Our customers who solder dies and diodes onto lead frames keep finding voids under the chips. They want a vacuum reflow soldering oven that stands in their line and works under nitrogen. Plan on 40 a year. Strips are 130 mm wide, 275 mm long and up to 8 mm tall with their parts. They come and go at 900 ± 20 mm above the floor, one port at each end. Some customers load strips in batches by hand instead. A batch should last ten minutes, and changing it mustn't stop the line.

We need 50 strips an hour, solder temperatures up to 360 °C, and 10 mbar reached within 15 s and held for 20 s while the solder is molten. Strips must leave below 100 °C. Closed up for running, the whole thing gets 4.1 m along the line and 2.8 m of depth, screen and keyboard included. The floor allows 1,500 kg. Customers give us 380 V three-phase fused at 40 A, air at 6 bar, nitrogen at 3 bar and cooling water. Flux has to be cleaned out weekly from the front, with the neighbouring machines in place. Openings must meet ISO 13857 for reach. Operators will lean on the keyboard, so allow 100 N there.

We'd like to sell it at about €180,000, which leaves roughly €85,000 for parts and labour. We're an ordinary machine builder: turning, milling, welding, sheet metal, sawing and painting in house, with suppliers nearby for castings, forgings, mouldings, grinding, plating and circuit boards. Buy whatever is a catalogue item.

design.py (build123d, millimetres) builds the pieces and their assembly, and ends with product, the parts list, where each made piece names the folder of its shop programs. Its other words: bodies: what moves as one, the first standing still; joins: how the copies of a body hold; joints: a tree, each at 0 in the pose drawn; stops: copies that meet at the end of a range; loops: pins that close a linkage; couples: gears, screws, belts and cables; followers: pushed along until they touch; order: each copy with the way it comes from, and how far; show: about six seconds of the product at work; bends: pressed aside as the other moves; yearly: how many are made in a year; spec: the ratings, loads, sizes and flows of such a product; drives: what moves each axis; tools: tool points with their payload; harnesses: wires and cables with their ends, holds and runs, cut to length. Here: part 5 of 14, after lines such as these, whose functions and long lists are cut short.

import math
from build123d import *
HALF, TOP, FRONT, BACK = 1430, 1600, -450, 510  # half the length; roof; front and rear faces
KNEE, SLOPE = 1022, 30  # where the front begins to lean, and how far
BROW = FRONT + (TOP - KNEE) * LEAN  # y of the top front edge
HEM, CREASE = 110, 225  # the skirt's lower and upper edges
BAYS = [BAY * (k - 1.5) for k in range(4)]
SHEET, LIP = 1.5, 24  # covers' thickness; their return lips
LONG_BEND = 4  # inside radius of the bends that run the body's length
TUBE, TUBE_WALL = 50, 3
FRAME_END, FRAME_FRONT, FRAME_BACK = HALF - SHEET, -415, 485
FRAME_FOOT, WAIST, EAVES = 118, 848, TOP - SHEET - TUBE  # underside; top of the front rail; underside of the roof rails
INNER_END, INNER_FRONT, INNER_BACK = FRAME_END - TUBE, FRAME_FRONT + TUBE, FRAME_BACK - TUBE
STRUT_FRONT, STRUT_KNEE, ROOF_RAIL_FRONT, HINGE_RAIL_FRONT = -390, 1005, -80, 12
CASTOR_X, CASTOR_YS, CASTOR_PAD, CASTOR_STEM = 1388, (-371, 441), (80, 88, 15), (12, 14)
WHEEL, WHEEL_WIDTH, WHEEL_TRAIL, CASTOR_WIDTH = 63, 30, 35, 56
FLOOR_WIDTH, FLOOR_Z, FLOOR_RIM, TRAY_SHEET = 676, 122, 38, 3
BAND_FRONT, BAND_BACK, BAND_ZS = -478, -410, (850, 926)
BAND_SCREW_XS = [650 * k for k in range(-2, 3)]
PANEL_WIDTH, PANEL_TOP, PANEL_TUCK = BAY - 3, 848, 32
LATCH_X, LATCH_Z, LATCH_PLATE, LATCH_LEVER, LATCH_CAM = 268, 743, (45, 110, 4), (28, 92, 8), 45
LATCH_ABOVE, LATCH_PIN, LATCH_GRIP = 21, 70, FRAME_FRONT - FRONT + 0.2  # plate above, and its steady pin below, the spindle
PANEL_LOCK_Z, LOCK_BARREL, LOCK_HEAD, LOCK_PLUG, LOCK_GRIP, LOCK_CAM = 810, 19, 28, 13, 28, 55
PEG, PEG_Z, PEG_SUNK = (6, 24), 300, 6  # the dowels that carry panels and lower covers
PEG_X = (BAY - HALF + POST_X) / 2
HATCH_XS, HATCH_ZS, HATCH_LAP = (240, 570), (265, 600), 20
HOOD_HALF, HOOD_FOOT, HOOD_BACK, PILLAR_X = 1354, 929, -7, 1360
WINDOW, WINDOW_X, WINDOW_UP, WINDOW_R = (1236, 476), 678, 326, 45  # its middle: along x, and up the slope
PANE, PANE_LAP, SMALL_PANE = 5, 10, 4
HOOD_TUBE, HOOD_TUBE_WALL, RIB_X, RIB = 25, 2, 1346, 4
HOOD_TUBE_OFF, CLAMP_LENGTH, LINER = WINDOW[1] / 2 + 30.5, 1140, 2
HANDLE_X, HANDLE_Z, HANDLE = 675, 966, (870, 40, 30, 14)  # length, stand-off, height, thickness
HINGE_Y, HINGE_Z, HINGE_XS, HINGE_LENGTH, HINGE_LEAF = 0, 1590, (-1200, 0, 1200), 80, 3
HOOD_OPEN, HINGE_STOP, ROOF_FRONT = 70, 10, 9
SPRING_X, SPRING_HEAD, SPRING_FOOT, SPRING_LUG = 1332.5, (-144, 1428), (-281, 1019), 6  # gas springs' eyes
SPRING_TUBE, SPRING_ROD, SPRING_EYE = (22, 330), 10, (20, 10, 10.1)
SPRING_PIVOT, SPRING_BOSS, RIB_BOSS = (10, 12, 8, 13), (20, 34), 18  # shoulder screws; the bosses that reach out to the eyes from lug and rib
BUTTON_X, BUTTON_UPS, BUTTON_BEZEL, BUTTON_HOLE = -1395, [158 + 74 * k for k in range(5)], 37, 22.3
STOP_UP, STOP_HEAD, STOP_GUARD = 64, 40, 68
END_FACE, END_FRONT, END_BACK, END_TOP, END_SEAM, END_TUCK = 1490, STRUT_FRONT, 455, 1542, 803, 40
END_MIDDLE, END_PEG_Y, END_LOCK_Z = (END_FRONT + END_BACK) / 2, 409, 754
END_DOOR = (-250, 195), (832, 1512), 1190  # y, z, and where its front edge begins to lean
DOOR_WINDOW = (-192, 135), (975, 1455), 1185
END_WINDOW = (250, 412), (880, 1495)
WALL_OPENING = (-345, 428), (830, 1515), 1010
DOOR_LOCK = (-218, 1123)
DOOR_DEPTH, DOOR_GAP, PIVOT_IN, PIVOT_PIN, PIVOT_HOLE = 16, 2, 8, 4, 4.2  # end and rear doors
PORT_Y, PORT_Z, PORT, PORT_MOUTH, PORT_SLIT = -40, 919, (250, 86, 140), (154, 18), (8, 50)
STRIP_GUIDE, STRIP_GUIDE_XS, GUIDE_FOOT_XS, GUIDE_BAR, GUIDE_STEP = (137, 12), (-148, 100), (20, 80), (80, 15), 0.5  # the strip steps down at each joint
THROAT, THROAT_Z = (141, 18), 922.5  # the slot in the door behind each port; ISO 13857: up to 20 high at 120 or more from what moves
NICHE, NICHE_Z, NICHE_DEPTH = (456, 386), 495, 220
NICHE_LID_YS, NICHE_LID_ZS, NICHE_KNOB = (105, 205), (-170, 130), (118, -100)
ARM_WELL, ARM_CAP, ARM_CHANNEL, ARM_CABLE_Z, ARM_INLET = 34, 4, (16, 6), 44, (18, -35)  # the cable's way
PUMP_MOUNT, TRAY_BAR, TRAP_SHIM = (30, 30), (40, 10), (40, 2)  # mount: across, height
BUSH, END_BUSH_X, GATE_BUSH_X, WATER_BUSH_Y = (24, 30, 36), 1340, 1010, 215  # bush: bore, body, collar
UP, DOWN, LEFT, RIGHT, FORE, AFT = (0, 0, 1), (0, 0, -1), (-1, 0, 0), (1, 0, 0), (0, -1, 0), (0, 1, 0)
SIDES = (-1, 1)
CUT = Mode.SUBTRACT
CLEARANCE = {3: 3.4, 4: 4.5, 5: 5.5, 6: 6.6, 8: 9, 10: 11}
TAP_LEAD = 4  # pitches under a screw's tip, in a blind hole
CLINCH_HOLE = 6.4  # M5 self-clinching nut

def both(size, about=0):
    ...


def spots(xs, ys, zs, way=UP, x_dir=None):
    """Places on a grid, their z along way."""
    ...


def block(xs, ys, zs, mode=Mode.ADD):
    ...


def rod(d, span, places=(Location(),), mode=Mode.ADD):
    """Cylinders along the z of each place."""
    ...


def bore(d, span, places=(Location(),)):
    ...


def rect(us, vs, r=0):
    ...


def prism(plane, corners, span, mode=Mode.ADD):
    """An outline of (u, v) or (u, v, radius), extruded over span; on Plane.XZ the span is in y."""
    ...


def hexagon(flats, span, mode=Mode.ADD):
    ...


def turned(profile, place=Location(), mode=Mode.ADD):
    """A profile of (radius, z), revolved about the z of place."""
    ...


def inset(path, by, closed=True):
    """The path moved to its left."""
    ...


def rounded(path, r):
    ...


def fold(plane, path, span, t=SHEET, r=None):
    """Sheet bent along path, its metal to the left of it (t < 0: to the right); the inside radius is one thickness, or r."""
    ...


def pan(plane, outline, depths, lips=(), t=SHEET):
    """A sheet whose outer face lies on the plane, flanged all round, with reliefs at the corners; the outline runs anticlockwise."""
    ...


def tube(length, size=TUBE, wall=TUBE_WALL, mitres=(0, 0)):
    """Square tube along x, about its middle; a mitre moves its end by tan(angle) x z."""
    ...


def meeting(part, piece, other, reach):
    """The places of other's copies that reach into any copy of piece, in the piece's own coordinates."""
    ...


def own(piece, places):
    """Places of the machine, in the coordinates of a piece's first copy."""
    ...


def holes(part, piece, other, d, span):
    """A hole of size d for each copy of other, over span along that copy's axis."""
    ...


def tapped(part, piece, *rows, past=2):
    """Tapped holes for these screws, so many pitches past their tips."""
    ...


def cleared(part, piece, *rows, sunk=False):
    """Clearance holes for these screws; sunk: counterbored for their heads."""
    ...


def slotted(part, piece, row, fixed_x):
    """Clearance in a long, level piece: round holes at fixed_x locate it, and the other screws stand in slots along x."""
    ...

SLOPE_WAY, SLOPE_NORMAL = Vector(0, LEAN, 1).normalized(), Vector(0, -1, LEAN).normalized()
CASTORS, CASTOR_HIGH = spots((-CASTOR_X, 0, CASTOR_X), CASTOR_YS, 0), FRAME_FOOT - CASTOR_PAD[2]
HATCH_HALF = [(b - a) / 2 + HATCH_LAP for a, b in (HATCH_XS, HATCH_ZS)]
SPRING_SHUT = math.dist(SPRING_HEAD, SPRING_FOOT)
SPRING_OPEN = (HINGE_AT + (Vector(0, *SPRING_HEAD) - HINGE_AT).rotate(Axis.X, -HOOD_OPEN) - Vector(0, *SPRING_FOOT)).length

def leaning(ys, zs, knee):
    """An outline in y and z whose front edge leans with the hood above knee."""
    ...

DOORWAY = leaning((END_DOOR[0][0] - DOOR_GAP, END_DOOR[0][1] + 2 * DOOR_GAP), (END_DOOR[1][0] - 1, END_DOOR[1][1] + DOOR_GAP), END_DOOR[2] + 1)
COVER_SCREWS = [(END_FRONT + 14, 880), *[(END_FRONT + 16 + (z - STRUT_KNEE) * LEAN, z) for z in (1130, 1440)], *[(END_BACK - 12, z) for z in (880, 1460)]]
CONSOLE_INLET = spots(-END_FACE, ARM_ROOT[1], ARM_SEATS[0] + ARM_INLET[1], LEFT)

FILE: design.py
def make_castor_pad():
    with BuildPart() as part:
        prism(Plane.XY, rect(both(CASTOR_PAD[0] / 2), both(CASTOR_PAD[1] / 2), 5), (0, CASTOR_PAD[2]))
        bore(CASTOR_STEM[0], (0, CASTOR_PAD[2]))  # M12
    return part.part


def make_castor_body():
    """Its levelling pad is screwed up into the housing."""
    crown, axle = CASTOR_HIGH - 16, WHEEL / 2
    with BuildPart() as part:
        rod(CASTOR_STEM[0], (CASTOR_HIGH, CASTOR_HIGH + CASTOR_STEM[1]))
        hexagon(55, (crown, CASTOR_HIGH))
        rod(68, (crown, CASTOR_HIGH - 7))
        prism(Plane.YZ, [(-WHEEL_TRAIL - 14, 18, 9), (46, 18, 3), (46, crown, 5), (-38, crown, 4)], both(CASTOR_WIDTH / 2))
        block(both(WHEEL_WIDTH / 2 + 2), (-70, 1), (0, WHEEL + 14), CUT)
        rod(42, (10, 18), [Pos(0, 23, 0)])
        rod(10, both(CASTOR_WIDTH / 2 + 2), spots(0, -WHEEL_TRAIL, axle, RIGHT))
    return part.part


def make_castor_wheel():
    axle = spots(0, -WHEEL_TRAIL, WHEEL / 2, RIGHT)
    with BuildPart() as part:
        rod(WHEEL, both(WHEEL_WIDTH / 2), axle)
        fillet(part.edges().filter_by(GeomType.CIRCLE), 3)
        rod(20, both(WHEEL_WIDTH / 2 + 1.9), axle)
        bore(10.1, both(WHEEL_WIDTH), axle)
    return part.part


def floor_sheet(t):
    reach = (INNER_BACK - INNER_FRONT) / 2
    pan(Plane.XY.reverse(), rect(both(FLOOR_WIDTH / 2), both(reach)), [FLOOR_RIM] * 4, t=t)


def make_floor_pan():
    with BuildPart() as part:
        floor_sheet(SHEET)
        holes(part, "Floor pan", "Floor nut", CLINCH_HOLE, (-SHEET, 0))
        for place in meeting(part, "Floor pan", "Rail bush", TUBE + SHEET):
            block(both(BUSH[2] / 2, place.position.X), both(2 * SHEET, place.position.Y - TUBE), (place.position.Z - BUSH[1] / 2 - 0.5, FLOOR_RIM), CUT)
    return part.part


def make_pump_tray():
    with BuildPart() as part:
        floor_sheet(TRAY_SHEET)
        holes(part, "Pump tray", "Pump mount", CLEARANCE[8], (-TRAY_SHEET, 0))
    return part.part


def make_tray_bar():
    """It stiffens the tray under a pair of the pump's mounts."""
    wide, thick = TRAY_BAR
    with BuildPart() as part:
        block(both(wide / 2), both((INNER_BACK - INNER_FRONT) / 2), (-thick, 0))
        holes(part, "Tray bar", "Pump mount", 8, (-TRAY_SHEET - thick, 0))  # M8
    return part.part

# ---- Band and front panels
def make_band():
    """The panels' locks turn up behind its lower flange."""
    high = BAND_ZS[1] - BAND_ZS[0]
    with BuildPart() as part:
        fold(Plane.YZ, [(BAND_BACK, high - LIP), (BAND_BACK, high), (BAND_FRONT, high), (BAND_FRONT, 0), (FRONT + LOCK_GRIP, 0)], both(FRAME_END), r=LONG_BEND)
        holes(part, "Band", "Hood buffer", 6, (-SHEET, 0))
    return part.part


def make_band_angle():
    """It closes the band's back and is screwed to the front rail."""
    foot, top = WAIST + SHEET - BAND_ZS[0], BAND_ZS[1] - BAND_ZS[0] - 8
    with BuildPart() as part:
        fold(Plane.YZ, [(STRUT_FRONT - 1, foot), (BAND_BACK - SHEET, foot), (BAND_BACK - SHEET, top)], both(FRAME_END), r=LONG_BEND)
        slotted(part, "Band angle", "Band screw", BAND_SCREW_XS[2])
    return part.part


def make_band_cap():
    with BuildPart() as part:
        prism(Plane.YZ, rect((BAND_FRONT, BAND_BACK), (0, BAND_ZS[1] - BAND_ZS[0]), LONG_BEND + SHEET), (0, SHEET))
    return part.part


def skirted(width, top, depth, tuck, peg_x, lock_z):
    """A lift-off panel, its face on y = 0: top flange, tucked-in skirt, side flanges with lips for the pegs, and the lock's hole."""
    half, bend = width / 2, 2 * SHEET
    fold(Plane.YZ, [(LIP, top), (0, top), (0, CREASE), (tuck, HEM)], both(half - bend))
    fold(Plane.XY, [(LIP - half, depth), (-half, depth), (-half, 0), (half, 0), (half, depth), (half - LIP, depth)], (CREASE + 1, top - bend))
    for s in SIDES:
        prism(Plane.YZ, [(bend, CREASE + 1), (bend, CREASE - 8), (min(tuck, depth - bend - 2), HEM + 2), (depth - bend, HEM + 2), (depth - bend, CREASE + 1)], (s * half, s * (half - SHEET)))
    bore(PEG[0] + 0.4, (0, bend), spots(both(peg_x), depth, PEG_Z - 0.2, FORE))
    bore(LOCK_BARREL + 0.2, both(bend), spots(0, 0, lock_z, FORE))


def make_front_panel():
    with BuildPart() as part:
        skirted(PANEL_WIDTH, PANEL_TOP, FRAME_FRONT - FRONT, PANEL_TUCK, PEG_X, PANEL_LOCK_Z)
        bore(LOCK_BARREL + 0.2, both(SHEET), spots(both(LATCH_X), 0, LATCH_Z, FORE))
        bore(8.2, both(SHEET), spots(both(LATCH_X), 0, LATCH_Z - LATCH_PIN, FORE))
    return part.part


def make_hatch_panel():
    with BuildPart() as part:
        add(make_front_panel())
        prism(Plane.XZ, rect([x - BAYS[2] for x in HATCH_XS], HATCH_ZS, 6), (0, SHEET), CUT)
        holes(part, "Hatch panel", "Hatch stud", 5, (0, SHEET))
    return part.part


def make_hatch():
    with BuildPart() as part:
        prism(Plane.XY, rect(both(HATCH_HALF[0]), both(HATCH_HALF[1]), 5), (0, SHEET))
        holes(part, "Hatch", "Hatch stud", CLEARANCE[5], (0, 2 * SHEET))
    return part.part


def cam(reach, grip):
    prism(Plane.XY, rect((-9, reach), both(8), 4), (-grip - 2, -grip))
    block(both(4), both(4), (-grip - 2, -grip), CUT)


def spindle(grip, top):
    rod(LOCK_PLUG, (-grip, top))
    block(both(4), both(4), (-grip - 2, -grip))


def barrel_clips():
    """Two spring tongues in a barrel's flanks, which snap out behind the sheet."""
    r = LOCK_BARREL / 2
    for s in SIDES:
        block(both(3.5), (s * (r - 1.6), s * r), (-22, -SHEET + 0.3), CUT)
        prism(Plane.YZ, [(s * (r + y), z) for y, z in ((-0.9, -23), (-0.4, -23), (-0.4, -8), (0.6, -2.5), (0.6, -SHEET), (-0.9, -SHEET))], both(2.5))


def make_latch_plate():
    wide, long, thick = LATCH_PLATE
    with BuildPart() as part:
        prism(Plane.XY, rect((LATCH_ABOVE - long, LATCH_ABOVE), both(wide / 2), 7), (0, thick))
        chamfer(part.edges().group_by(Axis.Z)[-1], 1)
        rod(LOCK_BARREL, (0.2 - LATCH_GRIP, 0))
        barrel_clips()
        rod(8, (-6, 0), [Pos(-LATCH_PIN, 0, 0)])
        bore(LOCK_PLUG + 0.1, (-LATCH_GRIP, thick))
    return part.part


def make_latch_lever():
    wide, long, thick = LATCH_LEVER
    seat = LATCH_PLATE[2] + 0.1
    with BuildPart() as part:
        prism(Plane.XY, [(wide / 2 - long, -wide / 2, 4), (wide / 2, -wide / 2, 13), (wide / 2, wide / 2, 13), (wide / 2 - long, wide / 2, 4)], (seat, seat + thick))
        chamfer(part.edges().group_by(Axis.Z)[-1], 1.5)
        spindle(LATCH_GRIP, seat)
        bore(15, (seat + 4, seat + thick))
        block(both(4), both(1), (seat, seat + thick), CUT)  # keyway
    return part.part


def make_latch_cam():
    with BuildPart() as part:
        cam(LATCH_CAM, LATCH_GRIP)
    return part.part


def make_lock_barrel():
    with BuildPart() as part:
        turned([(0, -LOCK_GRIP), (LOCK_BARREL / 2, -LOCK_GRIP), (LOCK_BARREL / 2, 0), (LOCK_HEAD / 2, 0), (LOCK_HEAD / 2, 2), (LOCK_HEAD / 2 - 2, 4), (0, 4)])
        barrel_clips()
        bore(LOCK_PLUG + 0.1, (-LOCK_GRIP, 4))
        bore(LOCK_PLUG + 3.2, (2, 4))
    return part.part


def make_lock_plug():
    with BuildPart() as part:
        spindle(LOCK_GRIP + 0.2, 4)
        rod(LOCK_PLUG + 3, (2, 4))
        block(both(4), both(1), (-10, 4), CUT)
    return part.part


def make_lock_cam():
    with BuildPart() as part:
        cam(LOCK_CAM, LOCK_GRIP + 0.2)
    return part.part


# ---- Hood and pillars, about the knee
KNEE_FACE = Plane((0, 0, 0), RIGHT, SLOPE_NORMAL)


def from_knee(*points):
    return [(y - FRONT, z - KNEE, *r) for y, z, *r in points]


def make_hood():
    with BuildPart() as part:
        fold(Plane.YZ, from_knee((HOOD_BACK, TOP), (BROW, TOP), (FRONT, KNEE), (FRONT, HOOD_FOOT), (FRONT + LIP, HOOD_FOOT)), both(HOOD_HALF), r=LONG_BEND)
        for x in both(WINDOW_X):
            prism(KNEE_FACE, rect(both(WINDOW[0] / 2, x), both(WINDOW[1] / 2, WINDOW_UP), WINDOW_R), both(2 * SHEET), CUT)
        cleared(part, "Hood", "Handle screw")
    return part.part


def make_hood_rib():
    back = -HINGE_RAIL_FRONT
    top, brow, knee, foot = inset(from_knee((back, TOP), (BROW, TOP), (FRONT, KNEE), (FRONT, HOOD_FOOT + 6)), SHEET, closed=False)
    inner = from_knee((FRONT + 35, HOOD_FOOT + 6), (FRONT + 40, KNEE - 10, 30), (SPRING_HEAD[0] + 24, SPRING_HEAD[1] - 18, 30), (back, TOP - 34))
    with BuildPart() as part:
        prism(Plane.YZ, [top, (*brow, LONG_BEND), (*knee, LONG_BEND), foot, *inner], (0, RIB))
        bore(SPRING_BOSS[0] + 0.1, (0, RIB), spots(0, *from_knee(SPRING_HEAD)[0], RIGHT))
    return part.part


def make_rib_boss():
    """It passes through the rib, is welded on both sides, and takes the whole thread of the gas spring's pivot."""
    with BuildPart() as part:
        rod(SPRING_BOSS[0], (-RIB_BOSS, 0))
        bore(SPRING_PIVOT[2], (-RIB_BOSS, 0))  # M8
    return part.part


def make_hood_tube():
    with BuildPart() as part:
        tube(2 * RIB_X, HOOD_TUBE, HOOD_TUBE_WALL)
        tapped(part, "Hood tube", "Pane clamp screw")
    return part.part


def make_hood_back_tube():
    with BuildPart() as part:
        tube(2 * RIB_X, HOOD_TUBE, HOOD_TUBE_WALL)
        tapped(part, "Hood back tube", "Hinge hood screw")
    return part.part


def make_hood_mullion():
    with BuildPart() as part:
        tube(2 * HOOD_TUBE_OFF - HOOD_TUBE, HOOD_TUBE, HOOD_TUBE_WALL)
    return part.part


def make_hood_pane():
    with BuildPart() as part:
        prism(Plane.XY, rect(both(WINDOW[0] / 2 + PANE_LAP), both(WINDOW[1] / 2 + PANE_LAP), WINDOW_R), (0, PANE))
    return part.part


def make_pane_clamp():
    step, far = PANE + LINER - HOOD_TUBE, HOOD_TUBE_OFF - WINDOW[1] / 2 + 10
    with BuildPart() as part:
        fold(Plane.YZ, [(far, step), (16, step), (16, 0), (1, 0)], both(CLAMP_LENGTH / 2))
        cleared(part, "Pane clamp", "Pane clamp screw")
    return part.part


def make_pane_liner():
    with BuildPart() as part:
        block(both(CLAMP_LENGTH / 2), (1, PANE_LAP), (0, LINER))
    return part.part


def make_hood_handle():
    long, out, high, thick = HANDLE
    with BuildPart() as part:
        fold(Plane.XY, [(-long / 2, 0), (-long / 2, -out), (long / 2, -out), (long / 2, 0)], both(high / 2), thick, r=8)
        tapped(part, "Hood handle", "Handle screw", past=TAP_LEAD)
    return part.part


def make_hood_buffer():
    with BuildPart() as part:
        rod(12, (0, HOOD_FOOT - BAND_ZS[1]))
        rod(6, (-5, 0))
    return part.part


def make_hinge_fixed_leaf():
    half, face, axis = HINGE_LENGTH / 2, HINGE_RAIL_FRONT, spots(0, 0, 0, RIGHT)
    stop = Vector(HINGE_STOP, 0).rotate(Axis.Z, HOOD_OPEN)
    with BuildPart() as part:
        block(both(half), (face - HINGE_LEAF, face), (-40, 0))
        for s in SIDES:
            block((s * half / 2, s * half), (0, face), (-HINGE_LEAF, 0))
            rod(12, (s * half / 2, s * half), axis)
            prism(Plane.YZ, [(0, 0), (stop.X, stop.Y), (-stop.X, stop.Y)], (s * half / 2, s * half))
        rod(6, both(half), axis)
        cleared(part, "Hinge fixed leaf", "Hinge rail screw")
    return part.part


def make_hinge_moving_leaf():
    half, face, under, axis = HINGE_LENGTH / 2, -HINGE_RAIL_FRONT, TOP - SHEET - HOOD_TUBE - HINGE_Z, spots(0, 0, 0, RIGHT)
    with BuildPart() as part:
        block(both(half), (face, face + HINGE_LEAF), (under, 0))
        block(both(half), (face - HOOD_TUBE, face + HINGE_LEAF), (under - HINGE_LEAF, under))
        block(both(half), (face, -6.2), (-HINGE_LEAF, 0))
        block(both(half / 2 - 0.2), (face, 0), (-HINGE_LEAF, 0))
        rod(12, both(half / 2 - 0.2), axis)
        bore(6.1, both(half), axis)
        cleared(part, "Hinge moving leaf", "Hinge hood screw")
    return part.part


def spring_eye(z, neck):
    across, thick, hole = SPRING_EYE
    rod(across, both(thick / 2), spots(0, 0, z, RIGHT))
    block(both(thick / 2), both(6), (z, z + neck))
    bore(hole, both(thick), spots(0, 0, z, RIGHT))


def make_gas_spring_tube():
    across, end = SPRING_TUBE
    with BuildPart() as part:
        spring_eye(0, 20)
        rod(across, (20, end))
        bore(across - 3, (26, end - 15))
        bore(SPRING_ROD + 0.1, (26, end))
    return part.part


def make_gas_spring_rod():
    """Its piston meets the rod's guide when the hood is open."""
    piston = SPRING_TUBE[1] - 15 - (SPRING_OPEN - SPRING_SHUT)
    with BuildPart() as part:
        spring_eye(SPRING_SHUT, -20)
        rod(SPRING_ROD, (piston, SPRING_SHUT - 22))
        rod(14, (SPRING_SHUT - 23, SPRING_SHUT - 20))
        rod(SPRING_TUBE[0] - 3.1, (piston - 12, piston))
    return part.part


def make_plain_pillar():
    with BuildPart() as part:
        fold(Plane.YZ, from_knee((ROOF_FRONT - 1, TOP), (BROW, TOP), (FRONT, KNEE), (FRONT, BAND_ZS[1] + 1)), (0, FRAME_END - PILLAR_X), r=LONG_BEND)
    return part.part


def make_control_pillar():
    with BuildPart() as part:
        add(make_plain_pillar())
        holes(part, "Control pillar", "Contact block", BUTTON_HOLE, (-2 * SHEET, 1))
    return part.part


def make_button_bezel():
    r = BUTTON_BEZEL / 2
    with BuildPart() as part:
        turned([(0, -14), (11, -14), (11, 0), (r, 0), (r, 14), (r - 1, 16), (r - 2, 16), (r - 2, 8), (0, 8)])
    return part.part


def make_button_cap():
    with BuildPart() as part:
        rod(BUTTON_BEZEL - 4.2, (8, 20))
        fillet(part.edges().group_by(Axis.Z)[-1], 2)
    return part.part


def make_contact_block():
    with BuildPart() as part:
        rod(30, (0, 15))
        block(both(15), both(19), (15, 46))
        bore(22, (0, 16))
        bore(3, (-2, 0), spots((-9, -3, 3, 9), 19, 36, AFT))  # terminals
    return part.part


def make_stop_guard():
    half = STOP_GUARD / 2
    with BuildPart() as part:
        prism(Plane.XY, rect(both(half), both(half), 14), (0, 30))
        prism(Plane.XY, rect(both(half - 4), both(half - 4), 10), (3, 30), CUT)
        for plane in (Plane.XZ, Plane.YZ):  # a hand's way in, between four horns
            prism(plane, [(-21, 31), (-14, 18, 4), (14, 18, 4), (21, 31)], both(STOP_GUARD), CUT)
        bore(BUTTON_HOLE, (0, 3))
    return part.part


def make_stop_body():
    with BuildPart() as part:
        rod(22, (-14, 3))
        rod(29.5, (3, 17))
        bore(18.1, (2, 17))
    return part.part


def make_stop_head():
    with BuildPart() as part:
        rod(STOP_HEAD, (25, 42))
        fillet(part.edges().group_by(Axis.Z)[-1], 5)
        rod(18, (7, 25))
    return part.part


# ---- Ends
def make_side_wall():
    step = BAND_ZS[1] + 1
    with BuildPart() as part:
        prism(Plane.YZ, [(BAND_BACK + 1, END_SEAM), (BACK, END_SEAM), *rounded([(BACK, TOP), (BROW, TOP), (FRONT, KNEE)], LONG_BEND + SHEET), (FRONT, step), (BAND_BACK + 1, step)], (0, SHEET))
        prism(Plane.YZ, rounded(leaning(*WALL_OPENING), 10), (0, SHEET), CUT)
        cleared(part, "Side wall", "Side wall screw", "End cover screw")
    return part.part


def end_cover():
    """The right one; its face lies on x = 0."""
    pan(Plane.YZ, leaning((END_FRONT, END_BACK), (END_SEAM, END_TOP), STRUT_KNEE), [LOCK_GRIP] + [END_FACE - HALF] * 4, lips=(1, 3, 4))
    prism(Plane.YZ, rounded(DOORWAY, SHEET), (-SHEET, 0), CUT)
    prism(Plane.YZ, rect(*END_WINDOW, 20), (-SHEET, 0), CUT)
    bore(CLEARANCE[5], (0, SHEET), [p for y, z in COVER_SCREWS for p in spots(HALF - END_FACE, y, z, RIGHT)])


def make_right_end_cover():
    with BuildPart() as part:
        end_cover()
    return part.part


def make_left_end_cover():
    with BuildPart() as part:
        end_cover()
        mirror(about=Plane.YZ, mode=Mode.REPLACE)
        cleared(part, "Left end cover", "Arm base screw")
        bore(ARM_INLET[0] + 4, (-SHEET, 0), own("Left end cover", CONSOLE_INLET))
    return part.part


def door_frame(path):
    """A strip behind the doorway's edge, with the hole for a pivot."""
    fold(Plane.YZ, path, both(PIVOT_IN - SHEET), -SHEET)
    bore(PIVOT_HOLE, (END_SEAM, END_TOP), [Pos(0, END_DOOR[0][1] - PIVOT_IN, 0)])


def make_door_threshold():
    front, corner, (back, top) = DOORWAY[:3]
    with BuildPart() as part:
        door_frame([front, corner, (back, top - 1)])
    return part.part


def make_door_lintel():
    with BuildPart() as part:
        door_frame(DOORWAY[2:])
    return part.part


def make_lock_jamb():
    """The end door's lock turns behind it."""
    (front, low), (_, knee) = DOORWAY[0], DOORWAY[-1]
    with BuildPart() as part:
        block(both((LOCK_GRIP - SHEET) / 2), (front - SHEET, front), (low + 1, knee - 1))
    return part.part


def make_right_end_door():
    """Behind the port it is open only for the strip guide and, below that, for the guide's feet to pass: no hand gets through."""
    half, (low, high), stem, floor = THROAT[0] / 2, both(THROAT[1] / 2, THROAT_Z), THROAT[1] / 2, PORT_Z - PORT[1] / 2 + SHEET
    throat = [(stem, floor), (stem, low), (half, low), (half, high)]
    with BuildPart() as part:
        pan(Plane.YZ, leaning(*END_DOOR), [DOOR_DEPTH] * 5)
        prism(Plane.YZ, rounded(leaning(*DOOR_WINDOW), 20), (-SHEET, 0), CUT)
        prism(Plane.YZ, [(PORT_Y + s * y, z, 1) for s in SIDES for y, z in throat[::s]], (-SHEET, 0), CUT)
        bore(LOCK_BARREL + 0.2, (-SHEET, 0), spots(0, *DOOR_LOCK, RIGHT))
        pivot_holes(part, "Right end door")
    return part.part


def make_left_end_door():
    with BuildPart() as part:
        add(make_right_end_door())
        mirror(about=Plane.YZ, mode=Mode.REPLACE)
    return part.part


def make_end_pane():
    with BuildPart() as part:
        prism(Plane.YZ, rounded(inset(rect(*END_WINDOW), -PANE_LAP), 20), (0, SMALL_PANE))
    return part.part


def make_end_door_pane():
    with BuildPart() as part:
        prism(Plane.YZ, rounded(inset(leaning(*DOOR_WINDOW), -PANE_LAP), 20), (0, SMALL_PANE))
    return part.part


def make_port_shroud():
    """Its mouth is level with the slot in the door, and as low, so that no finger gets to the feeder's pad."""
    wide, high, out = PORT
    with BuildPart() as part:
        fold(Plane.XY, [(0, -wide / 2), (out, -wide / 2), (out, wide / 2), (0, wide / 2)], both(high / 2 - SHEET))
        prism(Plane.YZ, rect(both(PORT_MOUTH[0] / 2), both(PORT_MOUTH[1] / 2, THROAT_Z - PORT_Z), 3), (out - SHEET, out), CUT)
        prism(Plane.XZ, rect(both(PORT_SLIT[0]), both(PORT_SLIT[1] / 2), 2), both(wide), CUT)
    return part.part


def make_port_plate():
    wide, _, out = PORT
    with BuildPart() as part:
        prism(Plane.XY, [(0, -wide / 2), (out, -wide / 2, 3), (out, wide / 2, 3), (0, wide / 2)], (0, SHEET))
    return part.part


def make_port_floor():
    with BuildPart() as part:
        add(make_port_plate())
        cleared(part, "Port floor", "Guide foot screw")
    return part.part


def make_strip_guide():
    """In line with the carrier's channel; the feeder's pad slides the strip along it."""
    half, rim = STRIP_GUIDE[0] / 2, STRIP_GUIDE[1]
    with BuildPart() as part:
        fold(Plane.YZ, [(-half, rim), (-half, 0), (half, 0), (half, rim)], STRIP_GUIDE_XS)
    return part.part


def make_guide_foot(high):
    with BuildPart() as part:
        block(both(GUIDE_BAR[0] / 2, sum(GUIDE_FOOT_XS) / 2), both(GUIDE_BAR[1] / 2), (0, high))
        tapped(part, "Guide foot", "Guide foot screw", past=TAP_LEAD)
    return part.part


def make_pump_cover():
    with BuildPart() as part:
        skirted(END_BACK - END_FRONT, END_SEAM - 2, END_FACE - FRAME_END, END_TUCK, END_PEG_Y, END_LOCK_Z)
    return part.part


def make_niche_cover():
    with BuildPart() as part:
        add(make_pump_cover())
        prism(Plane.XZ, rect(both(NICHE[0] / 2), both(NICHE[1] / 2, NICHE_Z), 2), (0, SHEET), CUT)
    return part.part


def make_niche():
    """A lid in its rear wall opens on the control cabinet."""
    with BuildPart() as part:
        pan(Plane((0, NICHE_DEPTH, 0), LEFT, AFT), rect(both(NICHE[0] / 2 + SHEET), both(NICHE[1] / 2 + SHEET)), [NICHE_DEPTH - SHEET] * 4)
        prism(Plane.YZ, rounded(inset(rect(NICHE_LID_YS, NICHE_LID_ZS), 25), 10), (-NICHE[0] / 2 - SHEET, -NICHE[0] / 2), CUT)
        holes(part, "Niche", "Niche nut", CLINCH_HOLE, (-SHEET, 0))
    return part.part


def make_niche_lid():
    with BuildPart() as part:
        prism(Plane.YZ, rect(NICHE_LID_YS, NICHE_LID_ZS, 4), (0, SHEET))
        holes(part, "Niche lid", "Niche nut", CLEARANCE[5], (-2 * SHEET, 0))
    return part.part


def make_thumb_screw():
    with BuildPart() as part:
        turned([(0, -12), (2.5, -12), (2.5, 0), (6, 0), (6, 3), (10, 3), (10, 9), (9, 10), (0, 10)])
    return part.part
